**Background**

A group of rehabilitation clinics lends hand trainers to people recovering from a stroke. The patients' fingers are weak or mildly stiff, and few can open and close the hand unaided. The clinics need a soft robotic rehabilitation glove for the right hand that does both for them. It runs on air from a desk unit that the clinics already own. Gloves pass from patient to patient and are pulled about.

**Goals**

- Move each finger from straight to at least 170° of curl, summed over its three joints, and the thumb through 85° over two.
- Drive each digit on its own, and close all five within 5 s.
- Carry 0.1 kg at each fingertip while closing, and straighten a finger that resists with 0.1 N·m at any joint.
- Let the patient hold a ball or a cup.
- Weigh no more than 150 g on the hand, hose aside, with nothing electrical there.
- Let a helper fit it to a half-clenched hand.
- Last 100,000 full strokes. A workshop must be able to replace one leaking digit.

**Constraints**

- Volume: 2,000 a year.
- Hand: 160 to 180 mm long, about 90 mm across the knuckles, 210 to 240 mm round the palm; wrist 150 to 200 mm round.
- Supply: +100 kPa (120 kPa at most) and -60 kPa, 5 L/min, one valve per digit. The unit stands 1 m away. Its socket has five 5.7 mm bores in a row at 8 mm pitch, between a slot 9.2 mm high and one 6.2 mm high, each with a catch ledge.
- A 30 N tug on the hose must not reach the air joints on the hand.
- Use is indoors, at 10 to 35 °C, against sweating skin.
- The maker sews orthopaedic supports and has small plastic parts moulded. Moulds must be few and shared between digits, and a machinist's needle must reach every seam.

The designer's answer:

**Bending a joint without pushing on it**

The load comes first. A straight middle finger measures about 100 mm from knuckle to tip, so 0.1 kg at the tip asks 0.98 N × 0.10 m = 0.10 N·m at the knuckle. Opening asks the same. I have 100 kPa to close with and only 60 kPa of suction to open.

Air muscles on the forearm, pulling cords in the palm, are one way. With a cord 10 mm from the joints, 190° of curl takes 33 mm of stroke. At 20% contraction that is a 165 mm muscle per finger, and a second set to open. The cord's pull also squeezes the patient's joints together.

I put bellows on the back of the finger instead, with a strip under them that ties their far end to their near end. Pressure lengthens the bellows, the strip holds back, and the pair curls. The thrust closes on itself through the strip and none reaches the skin. Suction shortens the same bellows, and a fabric pocket round the fingertip, tacked to their end, draws the finger straight. One chamber does both jobs, and the wearer's own joints are the hinges.

Width sets the size. Four fingers share 90 mm, so each sleeve may take about 22 mm. I make it 20.2 mm, which leaves room for bellows of 19 mm over the crests and 12 mm at the floors. Their mean section, taken to the middle of the 0.5 mm wall, is a 15 mm circle, 177 mm². At 100 kPa that gives 17.7 N, 10.35 mm above the middle of the strip: 0.18 N·m. At -60 kPa it gives 10.6 N, and the lever now reaches down to the wearer's joint, 18.35 mm: 0.19 N·m. The folds take their share of both.

The strip can't be quite rigid. The wearer's joint lies about 8 mm below it, so the path over the joint grows as the finger curls. From the resting curve a finger has 102° left to a fist: 8 mm × 1.78 rad = 14.2 mm. I use short-stretch webbing that gives 22% at 3 N and then locks, about 21 mm on the ring and index fingers. Behind it, a root strip of plain woven tape holds the inlet still.

**Fourteen bellows from four moulds**

One long bellows per finger is the obvious layout. It would start straight and have to bend the whole 80° at the middle joint. I put a short bellows over each joint and join them with 44° elbows, so that each is straight near mid-stroke. The middle joint then bends its bellows 44° one way and 36° the other. The elbows slide in the sleeve, so all folds of a digit share the stroke.

The bellows have 10, 8 or 4 folds at 3.8 mm pitch. The little finger rests flatter, on 26° elbows, and has 138° left to curl. Its two long bellows get nine rounder folds in the length of eight. Four straight blow moulds thus serve five digits. The material is soft PVC of 92 Shore A. Polyurethane would probably flex for longer, but our moulder doesn't blow it. PVC bonds with one solvent to the stiffer PVC inlet and tip plug and to the TPU elbows. A blown neck is accurate only outside, so it fits by its 12 mm outside, in sockets that taper from 12.1 to 11.7 mm.

A free bellows under pressure would bow off the finger. The sleeve is a warp knit that stretches along the finger but not round it, with 0.1 mm of play at each side of the crests. Its crown has to lengthen most, so I cut slits across it and leave the sides whole. The knit is heat-set over a pad, and a heated steel rule cuts and seals all edges and slits in one stroke.

The inlet and tip plug have flat feet with gussets. The inlet's heel lies bare behind the sleeve's hood, and the plug's toe reaches into the flat lip of the nose, so a needle gets to both.

**Holding on to the hand**

A closed glove can't be pushed over clenched fingers. Behind the fingertips, this one opens: a padded wrist band, a formed panel on the back of the hand, and a palm strap that hooks onto a tab at the thumb's side. The fingers react on the panel and try to lift its front edge. At 120 kPa that is 4 × 0.22 N·m over the 57 mm between the middles of wrist band and strap end, 15 N, which the strap carries. The thumb's root has its own stay and a strap round the ball of the thumb. Only cloth lies under the palm and finger pads, which leaves them free for a cup or a ball.

Flat cloth pieces are laser-cut or die-cut, and the curved ones are set over a form. The back cover is sewn at one side and hooked at the other, so it folds off the tubes.

**Five lines to the desk**

One hose with a distributor on the hand would be tidier, but separate digits would then need valves there. I run five bought polyurethane tubes, 4 mm outside and 2.5 mm inside, from the inlets through an anchor on the wrist band. Each seat is 0.4 mm smaller than its tube, so a tug should end at the band. The tubes are cut 1.3 m long, though I lay them out only to the table's edge. An acetal plug with five O-rings and two latches of unequal height fits the desk unit one way round.

**Sewing order and repair**

Wrist band, panel, straps and anchor are sewn first. Each chain of bellows is welded and leak-tested on the bench. Sleeve, strips and pocket are sewn empty and turned, and the chain slides in through the hood. One bar tack holds the toe, and the heel is stitched to the panel, or the thumb's to its stay, before its tube goes in. Tubes, plug and cover follow. To replace a digit, the workshop folds back the cover, unpicks heel and tack, pulls that digit's tube off the plug and back through tube band and anchor, and draws the chain out with it.

**What the sums leave open**

- Curl: met on paper, 190° on the fingers and 100° on the thumb. The little finger is tightest: its strip has 91 mm free, less what the tack takes, and gives 20.0 mm at most, where a full fist needs 19.3 and the brief's 170° needs 16.5. At straight, I estimate that the folds have 4.5 mm or more left to shut.
- Separate digits: met. All joints of one digit move together, though; I gave up separate joints for one tube each.
- Closing time: to be tested. Four fingers of about 24 mL, a thumb of 16 mL and five tubes of 6.4 mL, filled to twice atmospheric pressure, take some 290 mL of free air. At 83 mL/s that is under 4 s, if the pump keeps its flow under pressure.
- Fingertip load: to be tested. A straight finger has 0.18 N·m against 0.10. In a full fist the load needs about 0.064 N·m, and I estimate that folds and stretched sleeve leave only 0.06 to 0.08. There may be no margin, so the sleeve's crown needs more or longer slits before release.
- Opening against 0.1 N·m: to be tested; I estimate 0.13 left at straight.
- Ball or cup: to be tested. The palm is free, but the grip shares the fist's thin margin, and the thumb closes toward the side of the index finger, as in a key pinch, not against the fingertips.
- Mass: to be weighed; I estimate 110 to 120 g without the hose. Nothing electrical is on the hand: met.
- Fitting a half-clenched hand: to be tested. Band and straps open fully and the glove rests half curled, but each fingertip still has to go 34 to 44 mm into its pocket.
- Wrist: met on paper from about 170 mm up; at 200 mm round, the hook tab still laps 23 mm. Smaller wrists are to be tested: the band's ends lap each other, by 24 mm at 150 mm, and the tab's free end runs up over the thumb stay, where the cover hooks on. So the tab is hook tape with a looped back, onto which the cover hooks there. At the tab's full 25 mm, the free end would reach 7 mm into the heel of the thumb's inlet, so it is only 16 mm wide and stays 2 mm clear. Trimming its length instead would eat into the 23 mm that a 200 mm wrist needs. There, 30 N pulled straight off the band puts 15 N on 23 × 16 mm of hooks, 4 N/cm², and I count on 7 in shear. Palm: met on paper, 190 to 265 mm.
- Hand length: to be tested. On a 160 mm hand the middle finger's end joint lies up to 7 mm behind its place, and its bellows starts only 8 mm behind that place.
- 100,000 strokes: to be tested, and my main doubt. I don't know the fatigue life of these PVC folds, so first shots must be cut open for wall thickness and cycled. I expect warm folds, or walls of 0.42 mm, to buckle near -95 kPa instead of -145, against the -60 in use. Warm and thin at once makes 95 × 95/145, near -62 kPa: no real margin. The least wall must be set above 0.42 mm before the blow moulds are ordered.
- Replacing a digit: met, as needlework.
- Hose tug: to be tested. Shared by five tubes, 30 N is 6 N each, and I expect a seat to hold about 25 N. One tube alone would slip at 30 N, so the 7 mm seats must grow to 8.4 mm or more.
- Socket: met for bores and slot heights, with 5.4 mm ports at 8 mm pitch and latches 9 and 6 mm high. The brief doesn't place slots and ledges, so I must measure them on the desk unit before the plug's mould is cut.
- Needle access: met. About 5 mm of heel lies bare beside each gusset, and 4.5 mm of toe in the flat lip.
- 10 to 35 °C and sweat: not shown. Cold PVC stiffens and the folds take more force, so both moments must be measured at 10 °C, and welds, knit and hooks tried in sweat.
- 2,000 a year: not shown. That is 28,000 bellows; moulding and sewing times must be worked out.
- Few, shared moulds: met in part. Eight moulds make the plastic pieces of all five digits, but two of them serve the little finger alone. Three more make anchor, tube band and plug. With the other fingers' bellows and elbows, the little finger may lose force or travel, so I ask the buyer before we order its two moulds: may they stay?

design.py (build123d, millimetres) builds the pieces and their assembly, and ends with product, the parts list, where each made piece names the folder of its shop programs. Its other words: bodies: what moves as one, the first standing still; joins: how the copies of a body hold; joints: a tree, each at 0 in the pose drawn; flexible: thin and springy; cables: drawn only; order: each copy with the way it comes from, and how far; show: about six seconds of the product at work; stands: false if it is held, hung or bolted down; mounted: what a wall, door or bench holds; along: threaded on before the wire is fixed; tube: a soft hose that may be pinched shut; slings: cloth or cord fast to two bodies; in_place: wound, tied or threaded where it sits; yearly: how many are made in a year; spec: the ratings, loads, sizes and flows of such a product; drives: what moves each axis; tools: tool points with their payload. Part 1 of 2:

FILE: design.py
"""Pneumatic finger-training glove, right hand, size M, as worn with the fingers half closed.

Each digit is a chain of bellows in a knit sleeve, on a strip that gives a little and then locks: pressure lengthens the bellows against the strip and curls the finger;
suction shortens them, the strip gathers, and the shut end of the finger's pocket draws the finger straight.
The fingers point along +x and the thumb lies at +y. The pump and its valves stand in a desk unit of their own, beyond the hose plug.
"""

import math
from collections import defaultdict, namedtuple
from itertools import accumulate

from build123d import *


# The folds buckle at -145 kPa, and at -95 if they are warm or only 0.42 thick. Each gives 1 mm at 2.3 N
CREST_D, NECK_D, BELLOWS_WALL, FOLD_PITCH = 19, 12, 0.5, 3.8  # the floors of the folds are as wide as the necks
CREST_RADIUS, FLOOR_RADIUS = 0.85, 0.25  # a fold shuts to 1.7
NECK_LENGTH, NECK_WALL = 4.1, 1  # a neck fits by its outside, which the mould sizes; its bore fits nothing
Span = namedtuple("Span", "name folds pitch crest_radius floor_radius", defaults=(FOLD_PITCH, CREST_RADIUS, FLOOR_RADIUS))
KNUCKLE, MID, TIP = Span("Knuckle", 10), Span("Mid", 8), Span("Tip", 4)  # one bellows lies over each joint
# The little finger rests flatter and has further to curl: its two long bellows have one fold more in the mid bellows' length, and rounder ones
LITTLE_FOLDS, LITTLE_RADII = 9, (1.05, 0.4)
LITTLE = Span("Little", LITTLE_FOLDS, MID.folds * MID.pitch / LITTLE_FOLDS, *LITTLE_RADII)
JOINT_AT = 0.35  # the wearer's joint lies under this share of its bellows' length

# Inlet, couplers and tip plug, 55 Shore D: a neck enters its socket freely, wet with solvent, and wedges in the taper
CUP_DEPTH, CUP_PLAY, CUP_GRIP, CUP_D = 4, 0.1, 0.3, 14.4  # the socket: its play at the mouth, its grip at the floor, its outside
COLLAR, HOLDER_WALL, LEAD_IN, HOLDER_DRAFT = 1.5, 1.3, 0.4, 0.6
COUPLER_RADIUS = 8  # of its axis
Elbow = namedtuple("Elbow", "name angle radius")  # a coupler's angle, and the radius of the strip under it
ELBOW, LITTLE_ELBOW = Elbow("Coupler", 44, 36), Elbow("Little coupler", 26, 70)
# The heel lies bare behind the hood: a row of stitches outside each gusset goes through heel, root strip and panel, before the tube is fitted.
# The toe reaches into the nose's flat lip, beyond the fingertip: one bar tack there goes through sleeve, toe, strip and the pocket's lip
FOOT_T, HEEL_LENGTH, TOE_LENGTH = 1.5, 19, 14
GUSSET_HEIGHT, GUSSET_GAP, GUSSET_SHARE = 7, 2.5, 0.62  # of the foot's length

# Polyurethane tube 4 x 2.5: cemented into the inlet's socket, and pushed on the plug's barb
TUBE_D, TUBE_BORE = 4, 2.5
SOCKET_DEPTH, SOCKET_PLAY = 7, 0.05
BARB_LENGTH, BARB_STEM, BARB_CREST, BARB_TIP, BARB_BORE = 7, 2.9, 3.3, 2.4, 1.1

# Sleeves: one to a digit, of warp knit that stretches along the finger but not round the bellows, so that it holds every fold down on the strip
SLEEVE_WALL, SLEEVE_PLAY, CROWN = 0.5, 0.1, 21
AXIS_HEIGHT = CREST_D / 2 + SLEEVE_PLAY + SLEEVE_WALL  # above the strip; also the sleeve's half width
HEM, HEM_RADIUS = 5, 2.5  # seam allowance, turned in: sleeve, strip and pocket are sewn inside out, before the bellows go in
HEM_GAP = 2 * (AXIS_HEIGHT - HEM_RADIUS - HEM)
Section = namedtuple("Section", "half_width height radius lip")  # of a tunnel of knit: radius at the hem, height of the nose's flat lip
SLEEVE = Section(AXIS_HEIGHT, CROWN, HEM_RADIUS, 3)
NOSE_ROWS = ((-2, 1), (2.5, 0.86), (6.5, 0.48), (9.5, 0))  # from the last neck's end, and the share of the full section that is left there
NOSE_LENGTH, LIP_INSET, LIP_CAMBER, LIP_RADIUS = 14.7, 1, 0.9, 0.8
SLIT_END, SLIT_EYE, SLIT_DEPTH = 0.4, 0.6, 0.45  # a slit's width at its ends; the depth of its open eye under the crown, and of its ends for each mm that it gapes
HOOD_LENGTH, HOOD_SLANT = 21, (5.5, 11)  # the sleeve's cuff round the inlet; its rear edge is cut back so far, above that height
LAP = 7  # of hood on sleeve and of strip on root strip, with two rows of stitches, 8 or more behind the first slit

# Strips tie the tip plug to the inlet, so that no thrust reaches the skin. The root strip is woven tape; the digit's strip is short-stretch webbing,
# which gives 22% at 3 N and then locks: 20 on the little finger and 21 to 23 on the others, where a fist needs 19.3 and 14.2; 15 on the thumb, which needs 8
STRIP_T, STRIP_WIDTH = 0.5, 15

# Mesh tab: sewn flat on the far side of the index's pocket, from where it runs up past the sleeve
TAB_BACK, TAB_DROP = 12.5, 8.5  # its corner, behind the last neck's end and under the strip
TAB_RUNS = ((6, -24, 2), (3.5, 18, 2), (20, 0, 0))
TAB_EDGE = ((0, -8, 1), (5.5, -8, 1), (5.5, 0, 0), (25, 0, 3), (31, 11, 6), (27, 28, 2), (14, 28, 2), (12, 14, 0), (0, 14, 2))  # up, along the finger, corner radius
TAB_FIELD = ((24.8, 7, 6), (22, 5.4, 7), (19.2, 7, 6), (16.4, 5.4, 7))  # rows: height, first hole, holes
MESH_HOLE, MESH_PITCH = 1.5, 3.2

# Pockets: stalls of the sleeve's knit, in three sizes, sewn under the strip along both hems, which hold the last two bones of a finger.
# Their end is tacked to the toe, so that suction reaches the fingertip with no length of elastic between.
# Pressure against a stiff, straight finger draws the mouth 24 forward at most, which leaves 20 or more in the pocket
Fit = namedtuple("Fit", "name section depth")
LITTLE_FIT = Fit("Little", Section(7.5, 13.5, 1.5, 1.9), 40)
FINGER_FIT = Fit("Finger", Section(8.5, 16, 1.5, 1.9), 44)
THUMB_FIT = Fit("Thumb", Section(10.5, 19, 3, 1.9), 34)

# The cloth round a chain of bellows. Slits: their number, the plain crown behind the first and ahead of the last, the gape of the first, the middle and the last.
# The couplers slide in the sleeve, so that all folds of a digit share its stroke: with the finger straight, they have 4.5 or more left to shut
Casing = namedtuple("Casing", "name spans elbow fit slits margins gapes")
LITTLE_CASING = Casing("Little", (LITTLE, LITTLE, TIP), LITTLE_ELBOW, LITTLE_FIT, 14, (34, 5), (1.3, 3, 3.6))
FINGER_CASING = Casing("Finger", (KNUCKLE, MID, TIP), ELBOW, FINGER_FIT, 19, (33, 3.5), (1.2, 3.8, 2.4))
MIDDLE_CASING = Casing("Middle", (KNUCKLE, KNUCKLE, TIP), ELBOW, FINGER_FIT, 21, (32, 3.5), (1.2, 3.6, 2.4))
THUMB_CASING = Casing("Thumb", (MID, MID), ELBOW, THUMB_FIT, 11, (31, 5), (1.3, 3.4, 2.8))

# Digits: the root on the strip, the rise, flare and roll of the hand there, the digit's spread, and its casing.
# The fingers close side by side, and touch in a fist. The thumb's knuckle lies 69 from the middle of the wrist band, and its tip 130 when straight
Digit = namedtuple("Digit", "root rise flare roll spread casing")
BACK_RISE = 11.5
DIGITS = {
    "little": Digit((57, -16, 51.5), BACK_RISE, 0, 20, -21.5, LITTLE_CASING),
    "ring": Digit((65, 4.5, 54), BACK_RISE, 0, 17, -12.5, FINGER_CASING),
    "middle": Digit((64.5, 26, 56.5), BACK_RISE, 0, 12.5, -4.5, MIDDLE_CASING),
    "index": Digit((62, 49, 57), BACK_RISE, 0, 9, 4, FINGER_CASING),
    "thumb": Digit((24, 50, 23), 0, 58, -90, 6, THUMB_CASING),
}
FINGERS = list(DIGITS)[:-1]
FINGER_JOINTS = {"knuckle": (70, 35), "middle joint": (80, 40), "end joint": (40, 22)}  # full bend, degrees a second
THUMB_JOINTS = {"knuckle": (45, 22), "end joint": (55, 28)}

# Wrist band: padded laminate. Its hook tab laps 40 or more on wrists up to 180 round, and 20 at 200
BAND_T, CLOTH = 3, 1  # and the hook tape
BAND_X = (-13, 27)
BAND_Y = (-39, 30)
BAND_Z = (CLOTH, 44)
BAND_LOW_R, BAND_TOP_R = 15, 20
BAND_GAP_Y, BAND_GAP = -14, 1
HOOK_WIDTH, HOOK_CORNER = 25, 4
# Hook tape with a looped back: on small wrists its free end runs up over the thumb stay, and the cover tab hooks onto it there
HOOK_STEP = ((26, 0), (32, 9))  # along and across: its front edge steps back, so that the free end stays 2 behind the heel of the thumb's inlet
HOOK_RUNS = ((BAND_Y[1] - BAND_Y[0] - 2 * BAND_LOW_R, -55, BAND_LOW_R), (5, 0, 0))

# Thumb stay: a gusset of the panel's laminate on the back of the thumb's base, sewn to the wrist band behind and to the back panel ahead, above the thumb.
# The thumb strap runs from it round the ball of the thumb and hooks onto the palm tab's looped back. This ring holds the inlet down against 10 N
STAY_Z = (12, 27, 33, 46, 50.5)  # lower edge, top of the rear end, edge above the thumb, top at the front bend and at the front end
STAY_LAPS, STAY_RADIUS, STAY_SHOULDER, STAY_MARGIN = (32, 16), 3, 23, 1  # along the panel and on the band; the length of its level top; from a bend to a corner
THUMB_STRAP_WIDTH, THUMB_STRAP_LAPS = 15, (11, 18)  # on the stay, from under the inlet, and on the palm tab
THUMB_STRAP_RADIUS, THUMB_STRAP_RISE = 6, 42

# Palm strap: loop-faced, sewn to band and panel at the little finger's side only. It runs under the palm and ends free in the thumb's web.
# Runs: a straight, then a bend of that angle and inside radius
STRAP_T = 1.5
STRAP_WALL = 28
STRAP_RUNS = ((STRAP_WALL, 55, 8), (4.5, 35, 8), (8, 21, 14), (62, 69, 14), (3, 0, 0))
WEB_X = (54, 74)  # behind the palm's crease and ahead of the thumb
# The palm tab is hook tape, sewn to the panel's far side. The strap peels off it to lay the hand in,
# and is drawn up inside tab and panel until it is snug: the ring closes at any girth from 190 to 265
PALM_TAB_LAP, PALM_TAB_RISE = 30, 10  # under the palm, and up the side
# Edges in the flat: along the strap, along the hand, corner radius
WINDOW_EDGE = ((22, 29, 0), (24.5, 46, 30), (23, 64, 8), (8.5, 70.5, 0))
FRONT_EDGE = ((0, 93, 0), (14, 93, 25), (27, 97, 18), (37, 112, 0))
BINDING_WIDTH, BINDING_T = 3, 1
MESH_FIELD = ((4, 78.2, 4), (6.8, 76.6, 5), (9.6, 75, 5), (12.4, 76.6, 4), (15.2, 75, 5), (18, 73.4, 6), (20.8, 71.8, 6), (23.6, 70.2, 7), (26.4, 65.4, 9), (30, 63.8, 10), (32.8, 71.8, 9))  # rows: along the strap, first hole, holes

# Back panel: formed loop laminate with a flat under each finger
PANEL_T = 1.5
PANEL_X = (14, BAND_X[1], 32, 40, 47, 75)  # rear edge, end of the wrist, start of the ramps, of the flats and of the full width, front edge
PANEL_CORNER = 3
PANEL_EDGE, PANEL_SLANT = (0, -36, 36), 4  # a point of the lower edge, and its rise toward the thumb

# Cover and knuckle band: formed knit. Rows: x, far side, height, y of the crown, fullness of the near and of the far shoulder (2 is an ellipse)
COVER_T = 1.5
COVER_WAISTS = (24, 38)  # the near and the far side are upright below these
COVER_ROWS = ((-36, 46, 70, 4, 2.1, 2), (-18, 46, 71, 6, 2.1, 2), (0, 46, 73.5, 10, 2.2, 2.1), (18, 50, 76, 16, 2.5, 2.3),
              (36, 62, 77, 24, 3.5, 2.5), (54, 67, 78, 30, 5.5, 3.1), (72, 68, 79, 32, 8.5, 3.4), (90, 68, 79, 32, 9, 3.4))
COVER_CORNER, COVER_LEAN, COVER_SLANT, COVER_LENGTH = (12, -40, 16), 30, 10, 44  # the side flap's point, the rise of the edge from it, forward and across, that edge's length
KNUCKLE_CORNER, KNUCKLE_SKEW, KNUCKLE_LENGTH = (63, 0, 51), 12, 42  # of the band's front and lower edge
PLEATS = ((40, 1), (50, 1.6))  # x and depth of the creases across the knuckle band
PLEAT_WIDTH = 2.5
# Knuckle yoke: the sleeves' knit, sewn under the band's front edge. It lies over the four hoods, with a seam between each two fingers
YOKE_CORNER, YOKE_LENGTH = (47, -37, 57), 32
YOKE_RADIUS, YOKE_SIDES, YOKE_EASE = 16, (11.8, 11.3), 0.45  # by which it dips into a seam; the near and the far edge beside the hoods' axes; the play on the hoods
YOKE_FALL, YOKE_BLEND, YOKE_CREASE = 0.45, 1.5, 1.5  # its slope behind the hoods, the blend into that, and the radius in a seam
# The cover is sewn down at the near side only; this hook tab shuts the far side, so that it folds back from the tubes
COVER_TAB_X, COVER_TAB_LAP, COVER_TAB_RADIUS = (-3, 7), 8, 3

# Hose: five tubes, side by side at the anchor and two on three from the band on
TUBE_PITCH, RISE_PITCH = 4.4, 4.2
BUNDLE = (2.15, 1.8)  # from tube to tube across, and above or below the middle
ANCHOR_AT, ANCHOR_LENGTH, ANCHOR_FOOT = (-4, 1.5, 52), 7, (14, 36)
ANCHOR_HEEL = 1  # of the foot, behind the seats; ahead of them and at both sides it lies bare for a row of stitches
CLIP_WALL, CLIP_GRIP = 1.3, 0.4
TUBE_BAND_AT, TUBE_BAND_HEADING, TUBE_BAND_LENGTH = (-133, 0, 61.5), 168, 5
HOSE_SLACK = (1.3, 1.1)  # by which the loop lies wider and higher than the bundle in its band
HOSE_RISE = (-73, -3.5, 63)
HOSE_LOOP = ((-157, 11, 59.5), (-176, 33, 56), (-191, 68, 47), (-198, 116, 31))
TUBE_VIAS = {"index": ((30, 31, 60),), "thumb": ((11, 46.5, 25.5), (10, 40.5, 30), (16, 27.5, 42.5), (11, 15, 50))}  # over the back panel, in bends of 13 or more

# Hose plug: five ports at 8 pitch, of acetal, which keeps that pitch in damp air; O-rings 4 x 1, squeezed by nearly a quarter in the desk unit's bores of 5.7
PORT_PITCH, PORT_D, PORT_LENGTH, PORT_BORE = 8, 5.4, 9, 2.2
RING_BORE, RING_CORD, GROOVE_D, GROOVE_WIDTH, GROOVE_AT = 4, 1, 4.2, 1.4, 5.5
PLUG_LENGTH, PLUG_WIDTH, PLUG_HEIGHT, PLUG_WALL, PLUG_DRAFT, PLUG_FILLET = 16, 42, 9, 1.8, 1, 0.8
# Two latches hold it in against 15 N of air; a pinch of 10 N frees them, and the stop face ends their travel. Their unequal heights are the key
LATCH_T, LATCH_TRAVEL, LATCH_HEIGHTS = 1.5, 1.1, (PLUG_HEIGHT, 6)
CATCH, CATCH_AT, CATCH_LENGTH, REAR_BAR_AT = 0.8, 3, 4, 1
PLUG_AT, PLUG_HEADING = (-201, 189, PLUG_HEIGHT / 2), 90  # the hose is about 1.3 m long; it is drawn as far as the table's edge

# Drawcord
CORD_D, CORD_PITCH = 1.8, 3.4
CORD_X = BAND_X[0] + 3  # it runs round the cuff behind the anchor
LOCK_D, LOCK_LENGTH, BUTTON_D, BUTTON_LENGTH = 9, 10, 6.5, 2.5
LOCK_AT, LOCK_HEADING = (-22, -19, 51), 215
CORD_END = (14, 10, 7)
CORD_END_AT, CORD_END_HEADING, CORD_END_DIP = (-31, -44, 38), 262, 42

# Air: 100 kPa to close, 120 at most, -60 to open, on the bellows' mean section: 17.7 N of thrust, and 10.6 N of pull.
# Closing, the lever is the height above the strip: 0.18 N m, of which the folds leave 0.1 in a fist.
# Opening, it reaches down to the wearer's joint, 8 further: 0.19 N m, of which they leave 0.13 or more at straight
PRESSURE, PEAK_PRESSURE = 0.1, 0.12
PISTON_AREA = math.pi / 4 * ((CREST_D + NECK_D) / 2 - BELLOWS_WALL) ** 2
LEVER = AXIS_HEIGHT + STRIP_T / 2


def heading(at, azimuth, dip=0):
    return Pos(*at) * Rot(0, 0, azimuth) * Rot(0, dip, 0)


def point(frame, x=0, y=0, z=0):
    return (frame * Pos(x, y, z)).position


def way(frame, x=0, y=0, z=0):
    return point(frame, x, y, z) - frame.position


def across(x):
    """The plane square to X at x: y to the right, z up."""
    return Plane.YZ.offset(x)


def rounded(corners):
    """A face in XY from corners (x, y, radius)."""
    ends = []
    for before, (x, y, radius), after in zip(corners[-1:] + corners[:-1], corners, corners[1:] + corners[:1]):
        corner = Vector(x, y)
        back, on = ((Vector(*p[:2]) - corner).normalized() for p in (before, after))
        half = math.radians(back.get_angle(on)) / 2
        reach = radius / math.tan(half)
        apex = corner + (back + on).normalized() * (radius / math.sin(half) - radius) if radius else corner
        ends.append((corner + back * reach, apex, corner + on * reach))
    edges = []
    for (a, b, c), following in zip(ends, ends[1:] + ends[:1]):
        if (c - a).length > 1e-6:
            edges.append(Edge.make_three_point_arc(a, b, c))
        edges.append(Edge.make_line(c, following[0]))
    return Face(Wire(edges))


# Cloth that is cut flat and rolled: its length lies along X and its inside on z = 0; a positive angle turns toward the inside

Cloth = namedtuple("Cloth", "outline runs thickness holes", defaults=((),))


def bend_length(angle, radius, thickness):
    return math.radians(abs(angle)) * (radius + thickness / 2)


def bend_centre(angle, radius, thickness):
    return -radius if angle > 0 else radius + thickness


def run_starts(runs, thickness):
    """Where each straight begins: in the flat, and as a frame on the rolled piece."""
    starts = [(0, Location())]
    for straight, angle, radius in runs[:-1]:
        s, frame = starts[-1]
        centre = bend_centre(angle, radius, thickness)
        starts.append((s + straight + bend_length(angle, radius, thickness), frame * Pos(straight, 0, centre) * Rot(0, angle, 0) * Pos(0, 0, -centre)))
    return starts


def on_cloth(cloth, s, y):
    """Where a point of the flat comes to lie."""
    start, frame, (straight, angle, radius) = [(*at, run) for at, run in zip(run_starts(cloth.runs, cloth.thickness), cloth.runs) if at[0] <= s][-1]
    past, centre = max(s - start - straight, 0), bend_centre(angle, radius, cloth.thickness)
    return frame * Pos(s - start - past, y, centre) * Rot(0, past and angle * past / bend_length(angle, radius, cloth.thickness), 0) * Pos(0, 0, -centre)


def width_at(flat, s):
    ys = [p.Y for edge in flat.outer_wire().edges() for p in edge.find_intersection_points(Edge.make_line((s, -500), (s, 500)))]
    return Vector(min(ys), max(ys))


def upright(y0, y1, z0, z1):
    return Wire.make_polygon([(0, y0, z0), (0, y1, z0), (0, y1, z1), (0, y0, z1)])


def rolled(cloth):
    flat, t = rounded(list(cloth.outline)), cloth.thickness
    box = flat.bounding_box()
    with BuildPart() as piece:
        for (s, frame), (straight, angle, radius) in zip(run_starts(cloth.runs, t), cloth.runs):
            with BuildSketch(mode=Mode.PRIVATE) as run:
                add(flat)
                with Locations((s + straight / 2, 0)):
                    Rectangle(straight, 1000, mode=Mode.INTERSECT)
            extrude(run.sketch.moved(frame * Pos(-s, 0, 0)), t, dir=way(frame, z=1))
            if angle:
                centre, length, foot = bend_centre(angle, radius, t), bend_length(angle, radius, t), frame * Pos(straight, 0, 0)
                widths = [width_at(flat, s + straight + length * k / 6) for k in range(7)]
                even = all((w - widths[0]).length < 1e-6 for w in widths)
                y0, y1 = (widths[0].X, widths[0].Y) if even else (box.min.Y - 1, box.max.Y + 1)
                bend = Solid.revolve(Face(upright(y0, y1, 0, t)), abs(angle), Axis((0, 0, centre), (0, angle, 0)))
                if not even:
                    widths = [2 * widths[0] - widths[1], *widths, 2 * widths[-1] - widths[-2]]
                    turns = [Pos(0, 0, centre) * Rot(0, angle * k / 6, 0) * Pos(0, 0, -centre) for k in range(-1, 8)]
                    bend &= Solid.make_loft([upright(w.X, w.Y, -1, t + 1).moved(turn) for w, turn in zip(widths, turns)])
                add(bend.moved(foot))
        if cloth.holes:
            with Locations(*(on_cloth(cloth, *hole) for hole in cloth.holes)):
                Cylinder(MESH_HOLE / 2, 3 * t, mode=Mode.SUBTRACT)
    return piece.part


def plain_strip(runs, thickness, width):
    length = run_starts(runs, thickness)[-1][0] + runs[-1][0]
    return Cloth(((0, 0, 0), (length, 0, 0), (length, width, 0), (0, width, 0)), runs, thickness)


# Digits: X runs along the digit, on top of the strip, and Z points away from the finger

def span_length(span):
    return span.folds * span.pitch + 2 * NECK_LENGTH


def bellows_body(span, wall=0, neck_wall=0, run_out=0):
    """The bellows' outside, or with its walls the air in it: out of a round floor, up a flank, over the round crest and down into the next floor."""
    neck, last = NECK_D / 2, span_length(span) - NECK_LENGTH
    floor, crest = neck + span.floor_radius, CREST_D / 2 - span.crest_radius
    turn = math.degrees(math.atan2(crest - floor, span.pitch / 2) + math.asin((span.crest_radius + span.floor_radius) / math.hypot(crest - floor, span.pitch / 2)))
    rear, front = -run_out, span_length(span) + run_out
    with BuildPart() as body:
        with BuildSketch():
            with BuildLine():
                for x in (NECK_LENGTH + k * span.pitch for k in range(span.folds)):
                    rise = CenterArc((x, floor), span.floor_radius + wall, -90, turn)
                    top = CenterArc((x + span.pitch / 2, crest), span.crest_radius - wall, 90 + turn, -2 * turn)
                    fall = CenterArc((x + span.pitch, floor), span.floor_radius + wall, -90, -turn)
                    Line(rise @ 1, top @ 0)
                    Line(top @ 1, fall @ 1)
                Polyline((NECK_LENGTH, neck - wall), (rear, neck - wall), (rear, 0), (front, 0), (front, neck - wall), (last, neck - wall))
            make_face()
            if neck_wall:
                with Locations((0, neck), (span_length(span), neck)):
                    Rectangle(2 * NECK_LENGTH, 2 * neck_wall, mode=Mode.SUBTRACT)
        revolve(axis=Axis.X)
    return body.part


def bellows(span):
    outside, air = bellows_body(span), bellows_body(span, BELLOWS_WALL, NECK_WALL)
    with BuildPart() as piece:
        add(outside)
        add(air, mode=Mode.SUBTRACT)
    return piece.part


def make_knuckle_bellows():
    return bellows(KNUCKLE)


def make_mid_bellows():
    return bellows(MID)


def make_little_bellows():
    return bellows(LITTLE)


def make_tip_bellows():
    return bellows(TIP)


def cup():
    """The socket for a neck, from its floor along X."""
    mouth, draft = (NECK_D + CUP_PLAY) / 2, CUP_DEPTH * math.tan(math.radians(HOLDER_DRAFT))
    with BuildPart() as socket:
        with BuildSketch():
            Polygon((0, (NECK_D - CUP_GRIP) / 2), (CUP_DEPTH - LEAD_IN, mouth), (CUP_DEPTH, mouth + LEAD_IN), (CUP_DEPTH, CUP_D / 2 - draft), (0, CUP_D / 2), align=None)
        revolve(axis=Axis.X)
    return socket.part


def round_elbow(angle):
    """So far on round a coupler's axis."""
    return Pos(0, 0, -COUPLER_RADIUS) * Rot(0, angle, 0) * Pos(0, 0, COUPLER_RADIUS)


def coupler_ends(elbow):
    return [Rot(0, 0, turn) * round_elbow(elbow.angle / 2) for turn in (0, 180)]


def coupler(elbow):  # it sets the resting finger's curve, so that each bellows is straight at mid-stroke
    socket, ends = cup(), coupler_ends(elbow)
    with BuildPart() as piece:
        with BuildSketch(Plane(ends[1] * Location(Plane.YZ))):
            Circle(CUP_D / 2)
            Circle(NECK_D / 2 - NECK_WALL, mode=Mode.SUBTRACT)
        revolve(axis=Axis((0, 0, -COUPLER_RADIUS), (0, 1, 0)), revolution_arc=elbow.angle)
        with Locations(*ends):
            add(socket)
    return piece.part


def make_coupler():
    return coupler(ELBOW)


def make_little_coupler():
    return coupler(LITTLE_ELBOW)


def holder(length, sole):
    """A shut socket that opens toward +X, and behind it a foot with two gussets, whose sole lies at that height."""
    socket, low, top = cup(), (Align.CENTER, Align.MIN), sole + GUSSET_HEIGHT
    with BuildPart() as piece:
        with BuildSketch(across(-COLLAR)) as foot:
            with Locations((0, sole)):
                Rectangle(STRIP_WIDTH, FOOT_T, align=low)
                with GridLocations(GUSSET_GAP + HOLDER_WALL, 0, 2, 1):
                    Rectangle(HOLDER_WALL, GUSSET_HEIGHT, align=low)
            if sole > 0:  # a keel between the hems
                Rectangle(HEM_GAP - LEAD_IN, sole, align=low)
        extrude(amount=COLLAR - length, taper=HOLDER_DRAFT)
        with BuildSketch(Plane.XZ):
            Polygon((-COLLAR, top), (-length, top), (-length, sole + FOOT_T), (-GUSSET_SHARE * length, sole + FOOT_T), align=None)
        extrude(amount=STRIP_WIDTH, both=True, mode=Mode.SUBTRACT)
        with BuildSketch(Plane.YZ):
            add(foot.sketch_local)
            with Locations((0, sole)):
                Rectangle(NECK_D, AXIS_HEIGHT, align=low)
            with Locations((0, AXIS_HEIGHT)):
                Circle(CUP_D / 2)
        extrude(amount=-COLLAR)
        with Locations((0, 0, AXIS_HEIGHT)):
            add(socket)
    return piece.part


def make_tip_plug():
    return holder(TOE_LENGTH, SLEEVE_WALL)


def inlet_bore():
    seat, floor = (TUBE_D + SOCKET_PLAY) / 2, SOCKET_DEPTH - COLLAR
    draft = SOCKET_DEPTH * math.tan(math.radians(HOLDER_DRAFT))
    with BuildPart() as bore:
        with BuildSketch(Plane.XY.offset(AXIS_HEIGHT)):
            Polygon((floor + HOLDER_WALL, 0), (floor + HOLDER_WALL, TUBE_BORE / 2), (floor, TUBE_BORE / 2), (floor, seat),
                    (LEAD_IN - COLLAR, seat + draft), (-COLLAR, seat + LEAD_IN), (-COLLAR, 0), align=None)
        revolve(axis=Axis((0, 0, AXIS_HEIGHT), (1, 0, 0)))
    return bore.part


def make_inlet():  # the tube's socket points into the bellows' neck, which leaves the heel open to the needle
    body, bore = holder(HEEL_LENGTH, -STRIP_T), inlet_bore()
    with BuildPart() as piece:
        add(body)
        with BuildSketch(Plane.YZ), Locations((0, AXIS_HEIGHT)):
            Circle(TUBE_D / 2 + HOLDER_WALL)
        extrude(amount=SOCKET_DEPTH - COLLAR + HOLDER_WALL, taper=HOLDER_DRAFT)
        add(bore, mode=Mode.SUBTRACT)
    return piece.part


def barb_outline(x):
    """Half section of a barb that points toward -x from x, for tube 4 x 2.5."""
    ridge = x - BARB_LENGTH + 3
    return [(x - BARB_LENGTH, 0), (x - BARB_LENGTH, BARB_TIP / 2), (ridge, BARB_CREST / 2), (ridge + 0.3, BARB_STEM / 2), (x, BARB_STEM / 2)]


def casing_runs(casing, beyond=0, under=0):
    """The strip's way from its rear end to so far beyond the last neck, so far under its top."""
    _, angle, radius = casing.elbow
    blend = (radius + AXIS_HEIGHT - COUPLER_RADIUS) * math.tan(math.radians(angle / 2))
    first, *middle, last = map(span_length, casing.spans)
    straights = (first - blend - HOOD_LENGTH + LAP, *(length - 2 * blend for length in middle))
    return (*((straight, angle, radius - under) for straight in straights), (last - blend + beyond, 0, 0))


def channel(section, wall, share=1):
    """A tunnel's section, or with wall the room in it; with less than its full share, it flattens toward the lip."""
    full = (section.half_width, section.height - section.half_width, section.height, section.radius)
    lip = (section.half_width - LIP_INSET, section.lip - LIP_CAMBER, section.lip, LIP_RADIUS)
    half_width, waist, height, radius = (b + share * (a - b) for a, b in zip(full, lip))
    flat, half = half_width - radius, half_width - wall
    with BuildSketch() as outline:
        with BuildLine():
            add(Edge.make_ellipse(half, min(half, height - wall - waist), Plane.XY.shift_origin((0, waist, 0)), 0, 180))
            Line((-half, waist), (-half, radius))
            RadiusArc((-half, radius), (-flat, wall), wall - radius)
            Line((-flat, wall), (flat, wall))
            RadiusArc((flat, wall), (half, radius), wall - radius)
            Line((half, radius), (half, waist))
        make_face()
    return outline.face().moved(Location(Plane.YZ))


def along(runs, face):
    """A section in YZ, carried over the runs."""
    with BuildPart() as body:
        for (_, frame), (straight, angle, radius) in zip(run_starts(runs, 0), runs):
            if straight:
                extrude(face.moved(frame), straight, dir=way(frame, 1))
            if angle:
                revolve(face.moved(frame * Pos(straight, 0, 0)), Axis(point(frame, straight, 0, bend_centre(angle, radius, 0)), way(frame, y=angle)), abs(angle))
    return body.part


def lengthened(runs, more):
    return (*runs[:-1], (runs[-1][0] + more, 0, 0))


def run_end(runs):
    return run_starts(runs, 0)[-1][1] * Pos(runs[-1][0], 0, 0)


def tunnel_body(runs, section, wall):
    """The outside of a sleeve or pocket, or with wall the room in it."""
    rows = [channel(section, wall, share).moved(run_end(runs) * Pos(x - wall * math.sqrt(1 - share) / 2, 0, 0)) for x, share in NOSE_ROWS]
    trunk = along(lengthened(runs, NOSE_ROWS[0][0]), channel(section, wall))
    with BuildPart() as body:
        add(trunk)
        loft(rows)
        extrude(rows[-1], NOSE_LENGTH - NOSE_ROWS[-1][0] - wall / 2, dir=way(run_end(runs), 1))
    return body.part


def hem_gap(runs, side=((HEM_GAP / 2, -SLEEVE_WALL, 0), (HEM_GAP / 2, 2 * SLEEVE_WALL, 0))):
    """The room between the hems, from the corners of one side."""
    return along(runs, rounded([*side, *((-y, z, radius) for y, z, radius in side[::-1])]).moved(Location(Plane.YZ)))


def tunnel(runs, section):
    outside, room = (tunnel_body(runs, section, wall) for wall in (0, SLEEVE_WALL))
    with BuildPart() as piece:
        add(outside)
        add(room, mode=Mode.SUBTRACT)
        add(hem_gap(lengthened(runs, NOSE_LENGTH - SLEEVE_WALL)), mode=Mode.SUBTRACT)
    return piece.part


def slits(casing):
    """Each slit's outline as seen from the side, with even webs between them."""
    crown, (first, middle, last), count = Cloth((), casing_runs(casing), 2 * CROWN), casing.gapes, casing.slits
    shares = [2 * k / (count - 1) - 1 for k in range(count)]
    gapes = [middle + ((last if u > 0 else first) - middle) * u * u for u in shares]
    start = casing.margins[0] - HOOD_LENGTH + LAP
    end = run_starts(crown.runs, crown.thickness)[-1][0] + crown.runs[-1][0] - casing.margins[1]
    opened = [0, *accumulate((a + b) / 2 for a, b in zip(gapes, gapes[1:]))]
    web, outlines = (end - start - opened[-1]) / (count - 1), []
    for k, gape in enumerate(gapes):
        at = on_cloth(crown, start + k * web + opened[k], 0) * Pos(0, 0, CROWN)
        side = [(gape / 2, 2 * SLEEVE_WALL), (gape / 2, -SLIT_EYE), (gape / 4, -SLIT_EYE - SLIT_DEPTH * gape / 3), (SLIT_END / 2, -SLIT_EYE - SLIT_DEPTH * gape)]
        outlines.append([point(at, -x, 0, z) for x, z in side] + [point(at, x, 0, z) for x, z in side[::-1]])
    return outlines


def sleeve(casing):
    body = tunnel(casing_runs(casing), SLEEVE)
    with BuildPart() as piece:
        add(body)
        with BuildSketch(Plane.XZ):
            for outline in slits(casing):
                Polygon(*[(p.X, p.Z) for p in outline], align=None)
        extrude(amount=AXIS_HEIGHT, both=True, mode=Mode.SUBTRACT)
    return piece.part


def make_little_sleeve():
    return sleeve(LITTLE_CASING)


def make_finger_sleeve():
    return sleeve(FINGER_CASING)


def make_middle_sleeve():
    return sleeve(MIDDLE_CASING)


def make_thumb_sleeve():
    return sleeve(THUMB_CASING)


HOOD = Section(AXIS_HEIGHT + SLEEVE_WALL, CROWN + 2 * SLEEVE_WALL, HEM_RADIUS + SLEEVE_WALL, 0)
HOOD_RUNS = ((HOOD_LENGTH, 0, 0),)
HOOD_SIDE = ((HOOD_SLANT[0], HOOD.height + SLEEVE_PLAY), (0, HOOD_SLANT[1]), (0, 0), (HOOD_LENGTH - LAP, 0), (HOOD_LENGTH - LAP, HOOD.radius + SLEEVE_WALL),
             (HOOD_LENGTH, HOOD.radius + SLEEVE_WALL), (HOOD_LENGTH, HOOD.height + SLEEVE_PLAY))  # the hems are clipped in the lap


def make_hood():
    outside, room = (along(HOOD_RUNS, channel(HOOD, wall)) for wall in (0, SLEEVE_WALL))
    with BuildPart() as piece:
        add(outside)
        add(room, mode=Mode.SUBTRACT)
        add(hem_gap(HOOD_RUNS), mode=Mode.SUBTRACT)
        with BuildSketch(Plane.XZ):
            Polygon(*HOOD_SIDE, align=None)
        extrude(amount=CROWN, both=True, mode=Mode.INTERSECT)
    return piece.part


def pocket_runs(casing):
    """A pocket is a sleeve upside down, on the inside of the last bend."""
    *_, (_, _, radius), last = casing_runs(casing, under=STRIP_T)
    return ((0, -math.degrees((casing.fit.depth - NOSE_ROWS[-1][0] - last[0]) / radius), radius), last)


def make_little_pocket():
    return tunnel(pocket_runs(LITTLE_CASING), LITTLE_FIT.section)


def make_finger_pocket():
    return tunnel(pocket_runs(FINGER_CASING), FINGER_FIT.section)


def make_thumb_pocket():
    return tunnel(pocket_runs(THUMB_CASING), THUMB_FIT.section)


def root_strip_cloth():
    return plain_strip(((HEEL_LENGTH + HOOD_LENGTH, 0, 0),), STRIP_T, STRIP_WIDTH)


def strip_cloth(casing):
    return plain_strip(casing_runs(casing, NOSE_LENGTH, STRIP_T), STRIP_T, STRIP_WIDTH)


def mesh_holes(field):
    return tuple((s, y + k * MESH_PITCH) for s, y, count in field for k in range(count))


def mesh_tab_cloth():
    """A helper draws the glove onto the fingers by it."""
    return Cloth(TAB_EDGE, TAB_RUNS, STRIP_T, mesh_holes(TAB_FIELD))


def make_mesh_tab():
    return rolled(mesh_tab_cloth())


def make_root_strip():
    return rolled(root_strip_cloth())


def make_little_strip():
    return rolled(strip_cloth(LITTLE_CASING))


def make_finger_strip():
    return rolled(strip_cloth(FINGER_CASING))


def make_middle_strip():
    return rolled(strip_cloth(MIDDLE_CASING))


def make_thumb_strip():
    return rolled(strip_cloth(THUMB_CASING))


def root_frame(name):
    digit = DIGITS[name]
    return Pos(*digit.root) * Rot(0, -digit.rise, digit.flare) * Rot(digit.roll, 0, 0) * Rot(0, 0, digit.spread)


# The hand

def band_cloth():
    low, top = BAND_LOW_R - BAND_T, BAND_TOP_R - BAND_T
    side, back = BAND_Z[1] - BAND_Z[0] - BAND_LOW_R - BAND_TOP_R, BAND_Y[1] - BAND_Y[0] - 2 * BAND_TOP_R
    first, last = BAND_GAP_Y - BAND_GAP / 2 - BAND_Y[0] - BAND_LOW_R, BAND_Y[1] - BAND_LOW_R - BAND_GAP_Y - BAND_GAP / 2
    return plain_strip(((first, 90, low), (side, 90, top), (back, 90, top), (side, 90, low), (last, 0, 0)), BAND_T, BAND_X[1] - BAND_X[0])


def make_wrist_band():
    return rolled(band_cloth())


def hook_cloth():
    end = run_starts(HOOK_RUNS, CLOTH)[-1][0] + HOOK_RUNS[-1][0]
    corners = ((0, 0), *HOOK_STEP, (end, HOOK_STEP[-1][1]), (end, HOOK_WIDTH), (0, HOOK_WIDTH))
    return Cloth(tuple((s, y, HOOK_CORNER) for s, y in corners), HOOK_RUNS, CLOTH)


def cover_tab_cloth():
    """Up the thumb stay, where that lies on the band, out to the cover, and up inside it."""
    reach = sum(cover_row(x)[0] for x in COVER_TAB_X) / 2 - COVER_T - BAND_Y[1] - PANEL_T - 2 * (COVER_TAB_RADIUS + CLOTH)
    return plain_strip(((COVER_TAB_LAP, -90, COVER_TAB_RADIUS), (reach, 90, COVER_TAB_RADIUS), (COVER_TAB_LAP, 0, 0)), CLOTH, COVER_TAB_X[1] - COVER_TAB_X[0])


def make_cover_tab():
    return rolled(cover_tab_cloth())


def make_hook_tab():
    return rolled(hook_cloth())


def stay_cloth():
    """From the panel's far side, under the thumb's root, back to the band's side."""
    flare, (low, cuff, web, shoulder, top) = DIGITS["thumb"].flare, STAY_Z
    run = (PANEL_SIDE - BAND_Y[1] - (2 * STAY_RADIUS + PANEL_T) * (1 - math.cos(STAY_FLARE))) / math.sin(STAY_FLARE)
    runs = ((STAY_LAPS[0], flare, STAY_RADIUS), (run, -flare, STAY_RADIUS), (STAY_LAPS[1], 0, 0))
    _, front, rear = (s for s, _ in run_starts(runs, PANEL_T))
    end, edge = rear + STAY_LAPS[1], front + STAY_MARGIN
    outline = ((0, web, 2), (edge, web, 0.8), (edge, low, 2), (end, low, 2), (end, cuff, 2), (rear + STAY_MARGIN, web, 0), (front + run - STAY_RADIUS, web, 0), (edge + STAY_RADIUS, shoulder, 4), (STAY_LAPS[0] - STAY_MARGIN, shoulder, 0),
               (STAY_SHOULDER, top, 4), (0, top, 2))
    return Cloth(outline, runs, PANEL_T)


def make_thumb_stay():
    return rolled(stay_cloth())


def thumb_strap_cloth():
    """Down the stay's inside, round the ball of the thumb, up to the palm tab and along it."""
    palm, (first, last) = Plane(PALM_TAB_AT).offset(CLOTH), THUMB_STRAP_LAPS
    turn = way(THUMB_STRAP_AT, z=1).get_angle(palm.z_dir) + THUMB_STRAP_RISE
    runs = lambda rise: ((first, turn, THUMB_STRAP_RADIUS), (rise, -THUMB_STRAP_RISE, THUMB_STRAP_RADIUS), (last, 0, 0))
    short = palm.to_local_coords((THUMB_STRAP_AT * run_starts(runs(0), CLOTH)[-1][1]).position).Z
    return plain_strip(runs(short / math.sin(math.radians(THUMB_STRAP_RISE))), CLOTH, THUMB_STRAP_WIDTH)


def make_thumb_strap():
    return rolled(thumb_strap_cloth())


def palm_tab_cloth():
    _, angle, radius = STRAP_RUNS[-2]
    return plain_strip(((PALM_TAB_LAP, angle, radius + STRAP_T), (PALM_TAB_RISE, 0, 0)), CLOTH, WEB_X[1] - WEB_X[0])


def make_palm_tab():
    return rolled(palm_tab_cloth())


def strap_cloth():
    heel, palm, slope, side = (s for s, _ in run_starts(STRAP_RUNS, STRAP_T)[1:])
    # Under the hand it is cut back, so that the little finger curls past it
    end, (rear, front), cuff = side + STRAP_RUNS[-1][0], WEB_X, PANEL_X[0]
    under = [(heel + 3.5, FRONT_EDGE[-1][1], 1), (heel + 3.5, front, 0.8), (end, front, 0), (end, rear, 0), (slope + 16, rear, 8), (slope + 2, BAND_X[1] + 6, 0),
             (palm + 7, BAND_X[1] + 6, 0), (palm + 7, cuff, 0), (WINDOW_EDGE[0][0], cuff, 0)]
    lap = [(WINDOW_EDGE[-1][0], rear, 0), (PANEL_CORNER, rear, 0), (0, PANEL_X[-1], 0)]  # inside the panel
    return Cloth((*FRONT_EDGE, *under, *WINDOW_EDGE, *lap), STRAP_RUNS, STRAP_T, mesh_holes(MESH_FIELD))


def make_palm_strap():
    return rolled(strap_cloth())


def binding_cloth(edge):
    """A tape on the outside of the strap, along that edge and as far round the bend as the edge goes."""
    radius = STRAP_RUNS[0][2] + STRAP_T
    turn = lambda s: math.degrees(max(s - STRAP_WALL, 0) / (radius - STRAP_T / 2))
    near = [Vector(min(s, STRAP_WALL) + bend_length(turn(s), radius, BINDING_T), x) for s, x, _ in edge]
    normals = [(b - a).cross(Vector(0, 0, 1)).normalized() for a, b in zip(near, near[1:])]
    far = [p + (a + b) * (BINDING_WIDTH / (1 + a.dot(b))) for p, a, b in zip(near, normals[:1] + normals, normals + normals[-1:])]
    outline = [(p.X, p.Y, r) for p, (_, _, r) in zip(near, edge)] + [(p.X, p.Y, r and r + BINDING_WIDTH) for p, (_, _, r) in zip(far, edge)][::-1]
    angle = math.floor(turn(edge[-1][0] - BINDING_T))
    return Cloth(tuple(outline), ((STRAP_WALL, angle, radius), (2 * BINDING_WIDTH, 0, 0)) if angle else ((STRAP_WALL, 0, 0),), BINDING_T)


def window_binding_cloth():
    return binding_cloth(WINDOW_EDGE)


def front_binding_cloth():
    return binding_cloth(FRONT_EDGE)


def make_window_binding():
    return rolled(window_binding_cloth())


def make_front_binding():
    return rolled(front_binding_cloth())


BAND_AT = Location(Plane((BAND_X[1], BAND_GAP_Y - BAND_GAP / 2, BAND_Z[0] + BAND_T), x_dir=(0, -1, 0), z_dir=(0, 0, -1)))
HOOK_AT = Pos((sum(BAND_X) + HOOK_WIDTH) / 2, BAND_Y[0] + BAND_LOW_R, 0) * Rot(0, 0, 90)
COVER_TAB_AT = Location(Plane((COVER_TAB_X[0], BAND_Y[1] + PANEL_T, BAND_Z[0] + BAND_LOW_R), x_dir=(0, 0, 1), z_dir=(0, 1, 0)))
STRAP_AT = Location(Plane((0, BAND_Y[0] + BAND_T + STRAP_T, BAND_Z[0] + BAND_LOW_R + STRAP_WALL), x_dir=(0, 0, -1), z_dir=(0, -1, 0)))
STRAP_FACES = [STRAP_AT * frame * Pos(0, 0, STRAP_T) for _, frame in run_starts(STRAP_RUNS, STRAP_T)]
PALM_TAB_AT = STRAP_FACES[-2] * Pos(STRAP_RUNS[-2][0] - PALM_TAB_LAP, WEB_X[0], 0)
PANEL_SIDE = STRAP_FACES[-1].position.Y + CLOTH + PANEL_T
STAY_INSIDE = root_frame("thumb") * Pos(0, 0, -2 * STRIP_T - PANEL_T)
STAY_FLARE = math.radians(DIGITS["thumb"].flare)
STAY_START = STAY_INSIDE.position.X + (PANEL_SIDE - STAY_INSIDE.position.Y) / math.tan(STAY_FLARE) + STAY_RADIUS * math.tan(STAY_FLARE / 2) + STAY_LAPS[0]
STAY_AT = Location(Plane((STAY_START, PANEL_SIDE, 0), x_dir=(-1, 0, 0), z_dir=(0, 1, 0)))
THUMB_STRAP_WAY = way(STAY_INSIDE, z=1).cross(way(STRAP_FACES[-2], z=1)).cross(way(STAY_INSIDE, z=1))  # square to the line in which stay and palm strap would meet
THUMB_STRAP_AT = Location(Plane(point(STAY_INSIDE, -THUMB_STRAP_WIDTH / 4), THUMB_STRAP_WAY, way(STAY_INSIDE, z=1))) * Pos(0, -THUMB_STRAP_WIDTH / 2, -CLOTH)
YOKE_AT = Pos(*YOKE_CORNER) * Rot(PANEL_SLANT, 0, 0)
PANEL_AT = Pos(*PANEL_EDGE) * Rot(PANEL_SLANT, 0, 0)
COVER_AT = Pos(*COVER_CORNER) * Rot(0, -COVER_LEAN, 0) * Rot(COVER_SLANT, 0, 0)
KNUCKLE_AT = Pos(*KNUCKLE_CORNER) * Rot(0, 0, KNUCKLE_SKEW)


def crossing(name, x, y, z):
    """Where a line along that finger's root, so far beside and above it, crosses x: (y, z)."""
    at, toward = point(root_frame(name), 0, y, z), way(root_frame(name), 1)
    return tuple(at + toward * ((x - at.X) / toward.X))[1:]


def panel_section(x, wall):
    """At the wrist it lies on the band. At the fingers its sides lie on palm strap and palm tab, and its back runs from flat to flat."""
    at = x - wall / 2  # keeps the wall even where the panel rises and widens
    if x <= PANEL_X[1]:
        (near, far), radius = BAND_Y, BAND_TOP_R
        back = [(near + radius + (far - near - 2 * radius) * k / 9, BAND_Z[1] + wall) for k in range(1, 9)]
    else:
        near, radius = STRAP_FACES[0].position.Y, PANEL_CORNER
        far = PANEL_SIDE - PANEL_T - max(PANEL_X[4] - x, 0)
        edges = [crossing(name, at, side * STRIP_WIDTH / 2, -2 * STRIP_T) for name in FINGERS for side in (-1, 1)]
        if x < PANEL_X[3]:  # it widens before it rises
            edges = [(y, BAND_Z[1] + PANEL_T) for y, _ in edges]
        back = [(min(y + (wall - PANEL_T) / 3, far - radius - STRIP_T), z + (wall - PANEL_T) / way(root_frame("ring"), z=1).Z) for y, z in edges]
    corners = [(near - wall, back[0][1], radius + wall), *((y, z, 0) for y, z in back), (far + wall, back[-1][1], radius + wall), (far + wall, 0, 0), (near - wall, 0, 0)]
    return rounded(corners).moved(PANEL_AT.inverse() * Location(across(at)))


def panel_body(wall):
    rear, *between, front = PANEL_X
    with BuildPart() as body:
        loft([panel_section(x, wall) for x in (rear - 4, *between, front + 3)], ruled=True)
    return body.part


def make_back_panel():
    with BuildPart() as piece:
        add(panel_body(PANEL_T))
        add(panel_body(0), mode=Mode.SUBTRACT)
        with Locations((PANEL_X[0], 0, 0)):
            Box(PANEL_X[-1] - PANEL_X[0], 300, 100, align=(Align.MIN, Align.CENTER, Align.MIN), mode=Mode.INTERSECT)
    return piece.part


def cover_row(x):
    """The row at x, on a smooth curve through the rows."""
    step = COVER_ROWS[1][0] - COVER_ROWS[0][0]
    k, u = divmod((x - COVER_ROWS[0][0]) / step, 1)
    rows = [COVER_ROWS[min(max(int(k) + j, 0), len(COVER_ROWS) - 1)][1:] for j in (-1, 0, 1, 2)]
    return [b + u / 2 * (c - a + u * (2 * a - 5 * b + 4 * c - d + u * (3 * (b - c) + d - a))) for a, b, c, d in zip(*rows)]


def cover_section(x, inset, crease=0):
    far, height, crown, *fullness = cover_row(x)
    flare = math.hypot(1, cover_row(x + 0.5)[0] - cover_row(x - 0.5)[0])  # keeps the wall even where the far side runs out
    sides = (BAND_Y[0] - COVER_T + inset, far - inset * flare)
    points = []
    for degrees in range(0, 181, 9):
        c, s, k = abs(math.cos(math.radians(degrees))), math.sin(math.radians(degrees)), degrees > 90
        size = (c ** fullness[k] + s ** fullness[k]) ** (-1 / fullness[k])
        points.append((crown + size * c * (sides[k] - crown), COVER_WAISTS[k] + size * s * (height - inset - crease - COVER_WAISTS[k])))
    top = Edge.make_spline(points, tangents=[(0, 1), (0, -1)])
    skirt = Wire.make_polygon([points[-1], *((y, -COVER_WAISTS[0]) for y in sides[::-1]), points[0]], close=False)
    return Face(Wire([top, *skirt.edges()])).moved(Location(across(x)))


def cover_body(wall):
    with BuildPart() as body:
        loft([cover_section(x, wall).moved(COVER_AT.inverse()) for x in range(-36, 73, 6)])
    return body.part


def make_back_cover():
    with BuildPart() as piece:
        add(cover_body(0))
        add(cover_body(COVER_T), mode=Mode.SUBTRACT)
        Box(COVER_LENGTH, 300, 100, align=(Align.MIN, Align.CENTER, Align.MIN), mode=Mode.INTERSECT)
    return piece.part


def make_cover_binding():
    """A tape along the free edge of the side flap."""
    with BuildPart() as piece:
        add(cover_body(-BINDING_T))
        add(cover_body(0), mode=Mode.SUBTRACT)
        Box(COVER_LENGTH, 30, BINDING_WIDTH, align=(Align.MIN, Align.CENTER, Align.MIN), mode=Mode.INTERSECT)
    return piece.part


def knuckle_body(wall):
    crease = lambda x: sum(depth * math.exp(-(((x - at) / PLEAT_WIDTH) ** 2)) for at, depth in PLEATS)
    with BuildPart() as body:
        loft([cover_section(x, COVER_T + wall, crease(x)).moved(KNUCKLE_AT.inverse()) for x in range(4, 79, 2)])
    return body.part


def make_knuckle_band():
    with BuildPart() as piece:
        add(knuckle_body(0))
        add(knuckle_body(COVER_T), mode=Mode.SUBTRACT)
        Box(KNUCKLE_LENGTH, 300, 100, align=(Align.MAX, Align.CENTER, Align.MIN), mode=Mode.INTERSECT)
    return piece.part


def make_knuckle_binding():
    """A tape along the knuckle band's front edge."""
    with BuildPart() as piece:
        add(knuckle_body(-BINDING_T))
        add(knuckle_body(0), mode=Mode.SUBTRACT)
        Box(BINDING_WIDTH, 300, 100, align=(Align.MAX, Align.CENTER, Align.MIN), mode=Mode.INTERSECT)
    return piece.part


def yoke_section(x, wall):
    """An arc over each hood, from seam to seam: the room under the yoke, or with wall its outside."""
    reach, axes = HOOD.half_width + YOKE_EASE, []
    for name in FINGERS:
        behind = max(point(root_frame(name), CUP_DEPTH, 0, CROWN).X - x, 0)
        axes.append(Vector(*crossing(name, x, 0, CROWN - AXIS_HEIGHT)) - Vector(0, YOKE_FALL * (math.hypot(behind, YOKE_BLEND) - YOKE_BLEND)))
    seams = [(a + b) / 2 + Vector(0, reach - YOKE_RADIUS + math.sqrt(YOKE_RADIUS ** 2 - (b - a).length ** 2 / 4)) for a, b in zip(axes, axes[1:])]
    seams = [axes[0] - Vector(YOKE_SIDES[0], 0), *seams, axes[-1] + Vector(YOKE_SIDES[1], 0)]
    arcs = [Edge.make_three_point_arc(a, axis + Vector(0, 0, 1).cross(b - a).normalized() * reach, b) for a, axis, b in zip(seams, axes, seams[1:])]
    outline = Wire([*arcs, *Wire.make_polygon([seams[-1], (seams[-1].X, 0), (seams[0].X, 0), seams[0]], close=False).edges()])
    outline = Face(outline).fillet_2d(YOKE_CREASE, [outline.vertices().sort_by_distance(seam)[0] for seam in seams[1:-1]]).outer_wire()
    return Face(outline.offset_2d(wall, Kind.INTERSECTION) if wall else outline).moved(YOKE_AT.inverse() * Location(across(x)))

def yoke_body(wall):
    with BuildPart() as body:
        loft([yoke_section(YOKE_CORNER[0] + x, wall) for x in range(-5, YOKE_LENGTH + 9, 5)])
    return body.part


def make_knuckle_yoke():
    with BuildPart() as piece:
        add(yoke_body(SLEEVE_WALL))
        add(yoke_body(0), mode=Mode.SUBTRACT)
        Box(YOKE_LENGTH, 300, 100, align=(Align.MIN, Align.CENTER, Align.MIN), mode=Mode.INTERSECT)
    return piece.part


# The hose

ANCHOR = heading(ANCHOR_AT, 180)
TUBE_BAND = heading(TUBE_BAND_AT, TUBE_BAND_HEADING)
PLUG = heading(PLUG_AT, PLUG_HEADING)


def lane(name):
    """The tube's place in the hose, counted from its middle."""
    return (len(DIGITS) - 1) / 2 - list(DIGITS).index(name)


def in_bundle(name):
    return lane(name) * BUNDLE[0], BUNDLE[1] if lane(name) % 2 else -BUNDLE[1]


def fair(points, first, last):
    """A smooth curve through the points, that leaves and arrives in those directions."""
    points = [Vector(p) for p in points]
    runs = [0, *accumulate((b - a).length for a, b in zip(points, points[1:]))]
    return Edge.make_spline(points, [first.normalized(), last.normalized()], parameters=runs, scale=False)


def tube_path(name):
    """From the digit's inlet under the cover, through anchor and band, round the loop to the plug."""
    root, (side, up) = root_frame(name), in_bundle(name)
    straights = [
        (point(root, SOCKET_DEPTH - COLLAR, 0, AXIS_HEIGHT), point(root, -2 * COLLAR, 0, AXIS_HEIGHT)),
        (point(ANCHOR, -ANCHOR_LENGTH / 2, lane(name) * TUBE_PITCH), point(ANCHOR, ANCHOR_LENGTH / 2, lane(name) * TUBE_PITCH)),
        (point(TUBE_BAND, -TUBE_BAND_LENGTH / 2, side, up), point(TUBE_BAND, TUBE_BAND_LENGTH / 2, side, up)),
        (point(PLUG, -BARB_LENGTH, lane(name) * PORT_PITCH), point(PLUG, 0, lane(name) * PORT_PITCH)),
    ]
    loop = fair([TUBE_BAND.position, *HOSE_LOOP, PLUG.position], way(TUBE_BAND, 1), way(PLUG, 1))
    beside = [Vector(p) + Vector(0, 0, side).cross(loop.tangent_at(Vector(p))) * HOSE_SLACK[0] + Vector(0, 0, up * HOSE_SLACK[1]) for p in HOSE_LOOP]
    vias = [TUBE_VIAS.get(name, ()), [Vector(HOSE_RISE) + Vector(0, -lane(name) * RISE_PITCH, up)], beside]
    edges = [Edge.make_line(*straights[0])]
    for (a, b), via, (c, d) in zip(straights, vias, straights[1:]):
        edges += [fair([b, *via, c], b - a, d - c), Edge.make_line(c, d)]
    return Wire(edges)


def tube(name):
    path = tube_path(name)
    through = Wire([Edge.make_line(path @ 0 - path % 0, path @ 0), *path.edges(), Edge.make_line(path @ 1, path @ 1 + path % 1)])
    with BuildPart() as piece:
        for line, diameter, mode in ((path, TUBE_D, Mode.ADD), (through, TUBE_BORE, Mode.SUBTRACT)):
            with BuildSketch(Plane(line @ 0, z_dir=line % 0)):
                Circle(diameter / 2)
            sweep(path=line, mode=mode)
    return piece.part


def make_little_tube():
    return tube("little")


def make_ring_tube():
    return tube("ring")


def make_middle_tube():
    return tube("middle")


def make_index_tube():
    return tube("index")


def make_thumb_tube():
    return tube("thumb")


def make_tube_band():
    seats = [in_bundle(name) for name in DIGITS]
    corners = [seats[k] for k in (4, 0, 1, 3)]
    with BuildPart() as piece:
        with BuildSketch(Plane.YZ):
            Polygon(*corners, align=None)
            offset(amount=TUBE_D / 2 + CLIP_WALL)
            Polygon(*corners, align=None, mode=Mode.SUBTRACT)
            with Locations(*seats):
                Circle((TUBE_D - CLIP_GRIP) / 2, mode=Mode.SUBTRACT)
        extrude(amount=TUBE_BAND_LENGTH / 2, both=True)
    return piece.part


def make_tube_anchor():  # each seat grips its tube with about 25 N, so a tug on the hose ends here
    drop, width = ANCHOR_AT[2] - BAND_Z[1], TUBE_PITCH * (len(DIGITS) - 1)
    with BuildPart() as piece:
        with BuildSketch(Plane.YZ):
            with GridLocations(TUBE_PITCH, 0, len(DIGITS), 1):
                Circle(TUBE_D / 2 + CLIP_WALL)
            with Locations((0, -drop)), GridLocations(width / 2, 0, 3, 1):
                Rectangle(CLIP_WALL, drop, align=(Align.CENTER, Align.MIN))
            with GridLocations(TUBE_PITCH, 0, len(DIGITS), 1):
                Circle((TUBE_D - CLIP_GRIP) / 2, mode=Mode.SUBTRACT)
        extrude(amount=ANCHOR_LENGTH / 2, both=True)
        with BuildSketch(across(ANCHOR_LENGTH / 2 + ANCHOR_HEEL)):  # the foot follows the band's shoulder
            with Locations((ANCHOR_AT[1] - sum(BAND_Y) / 2, -drop - BAND_TOP_R)):
                for wall, mode in ((CLIP_WALL, Mode.ADD), (0, Mode.SUBTRACT)):
                    SlotOverall(BAND_Y[1] - BAND_Y[0] + 2 * wall, 2 * (BAND_TOP_R + wall), mode=mode)
            Rectangle(ANCHOR_FOOT[1], 2 * BAND_TOP_R, mode=Mode.INTERSECT)
        extrude(amount=-ANCHOR_FOOT[0])
    return piece.part


def port_places():
    return [Pos(0, lane(name) * PORT_PITCH, 0) for name in DIGITS]


def port_bore():
    end = PLUG_LENGTH + PORT_LENGTH
    with BuildPart() as bore:
        with BuildSketch():
            Polygon((-BARB_LENGTH, 0), (end, 0), (end, PORT_BORE / 2 + 0.22), (PLUG_WALL, PORT_BORE / 2), (PLUG_WALL, BARB_BORE / 2), (-BARB_LENGTH, BARB_BORE / 2 + 0.04), align=None)
        revolve(axis=Axis.X)
    return bore.part


def plug_body():
    end, r = PLUG_LENGTH + PORT_LENGTH, PORT_D / 2
    inside = PLUG_WIDTH / 2 + LATCH_TRAVEL
    outside, rear = inside + LATCH_T, REAR_BAR_AT
    with BuildPart() as port:
        with BuildSketch() as section:
            Polygon(*[*barb_outline(0), (0, r), (end - 0.5, r), (end, r - 0.5), (end, 0)][::-1], align=None)
            with Locations((PLUG_LENGTH - PLUG_WALL / 2, 0), (rear + PLUG_WALL / 2, 0)):  # blends into stop face and rear bar
                Rectangle(PLUG_WALL - 0.3, r + 1, align=(Align.CENTER, Align.MIN))
            fillet(section.vertices().filter_by_position(Axis.Y, r, r).filter_by_position(Axis.X, rear, PLUG_LENGTH), PLUG_FILLET)
            with Locations((PLUG_LENGTH + GROOVE_AT, GROOVE_D / 2)):
                Rectangle(GROOVE_WIDTH, r, align=(Align.CENTER, Align.MIN), mode=Mode.SUBTRACT)
        revolve(axis=Axis.X)
    with BuildPart() as body:
        with BuildSketch():  # stop face and rear bar
            with Locations((PLUG_LENGTH, 0)):
                Rectangle(PLUG_WALL, PLUG_WIDTH, align=(Align.MAX, Align.CENTER))
            with Locations((rear, 0)):
                Rectangle(PLUG_WALL, 2 * (outside + CATCH), align=(Align.MIN, Align.CENTER))
        extrude(amount=PLUG_HEIGHT / 2, taper=PLUG_DRAFT)
        catch, root = PLUG_LENGTH + CATCH_AT, rear + PLUG_WALL - 0.2
        latch = [(rear + 0.4, inside - 1.5, 0), (root, inside - 1.5, 0), (root, inside, PLUG_FILLET + 0.3), (catch + CATCH_LENGTH, inside, 0), (catch + CATCH_LENGTH, outside - 0.4, 0),
                 (catch + 1, outside + CATCH, 0), (catch, outside + CATCH, 0), (catch, outside, 0), (rear + 0.4, outside, 0)]
        for side, height in zip((1, -1), LATCH_HEIGHTS):
            extrude(rounded([(x, side * y, radius) for x, y, radius in latch][::-side]), height / 2, dir=(0, 0, 1), taper=PLUG_DRAFT)
        mirror(about=Plane.XY)
        with Locations(*port_places()):
            add(port.part)
    return body.part
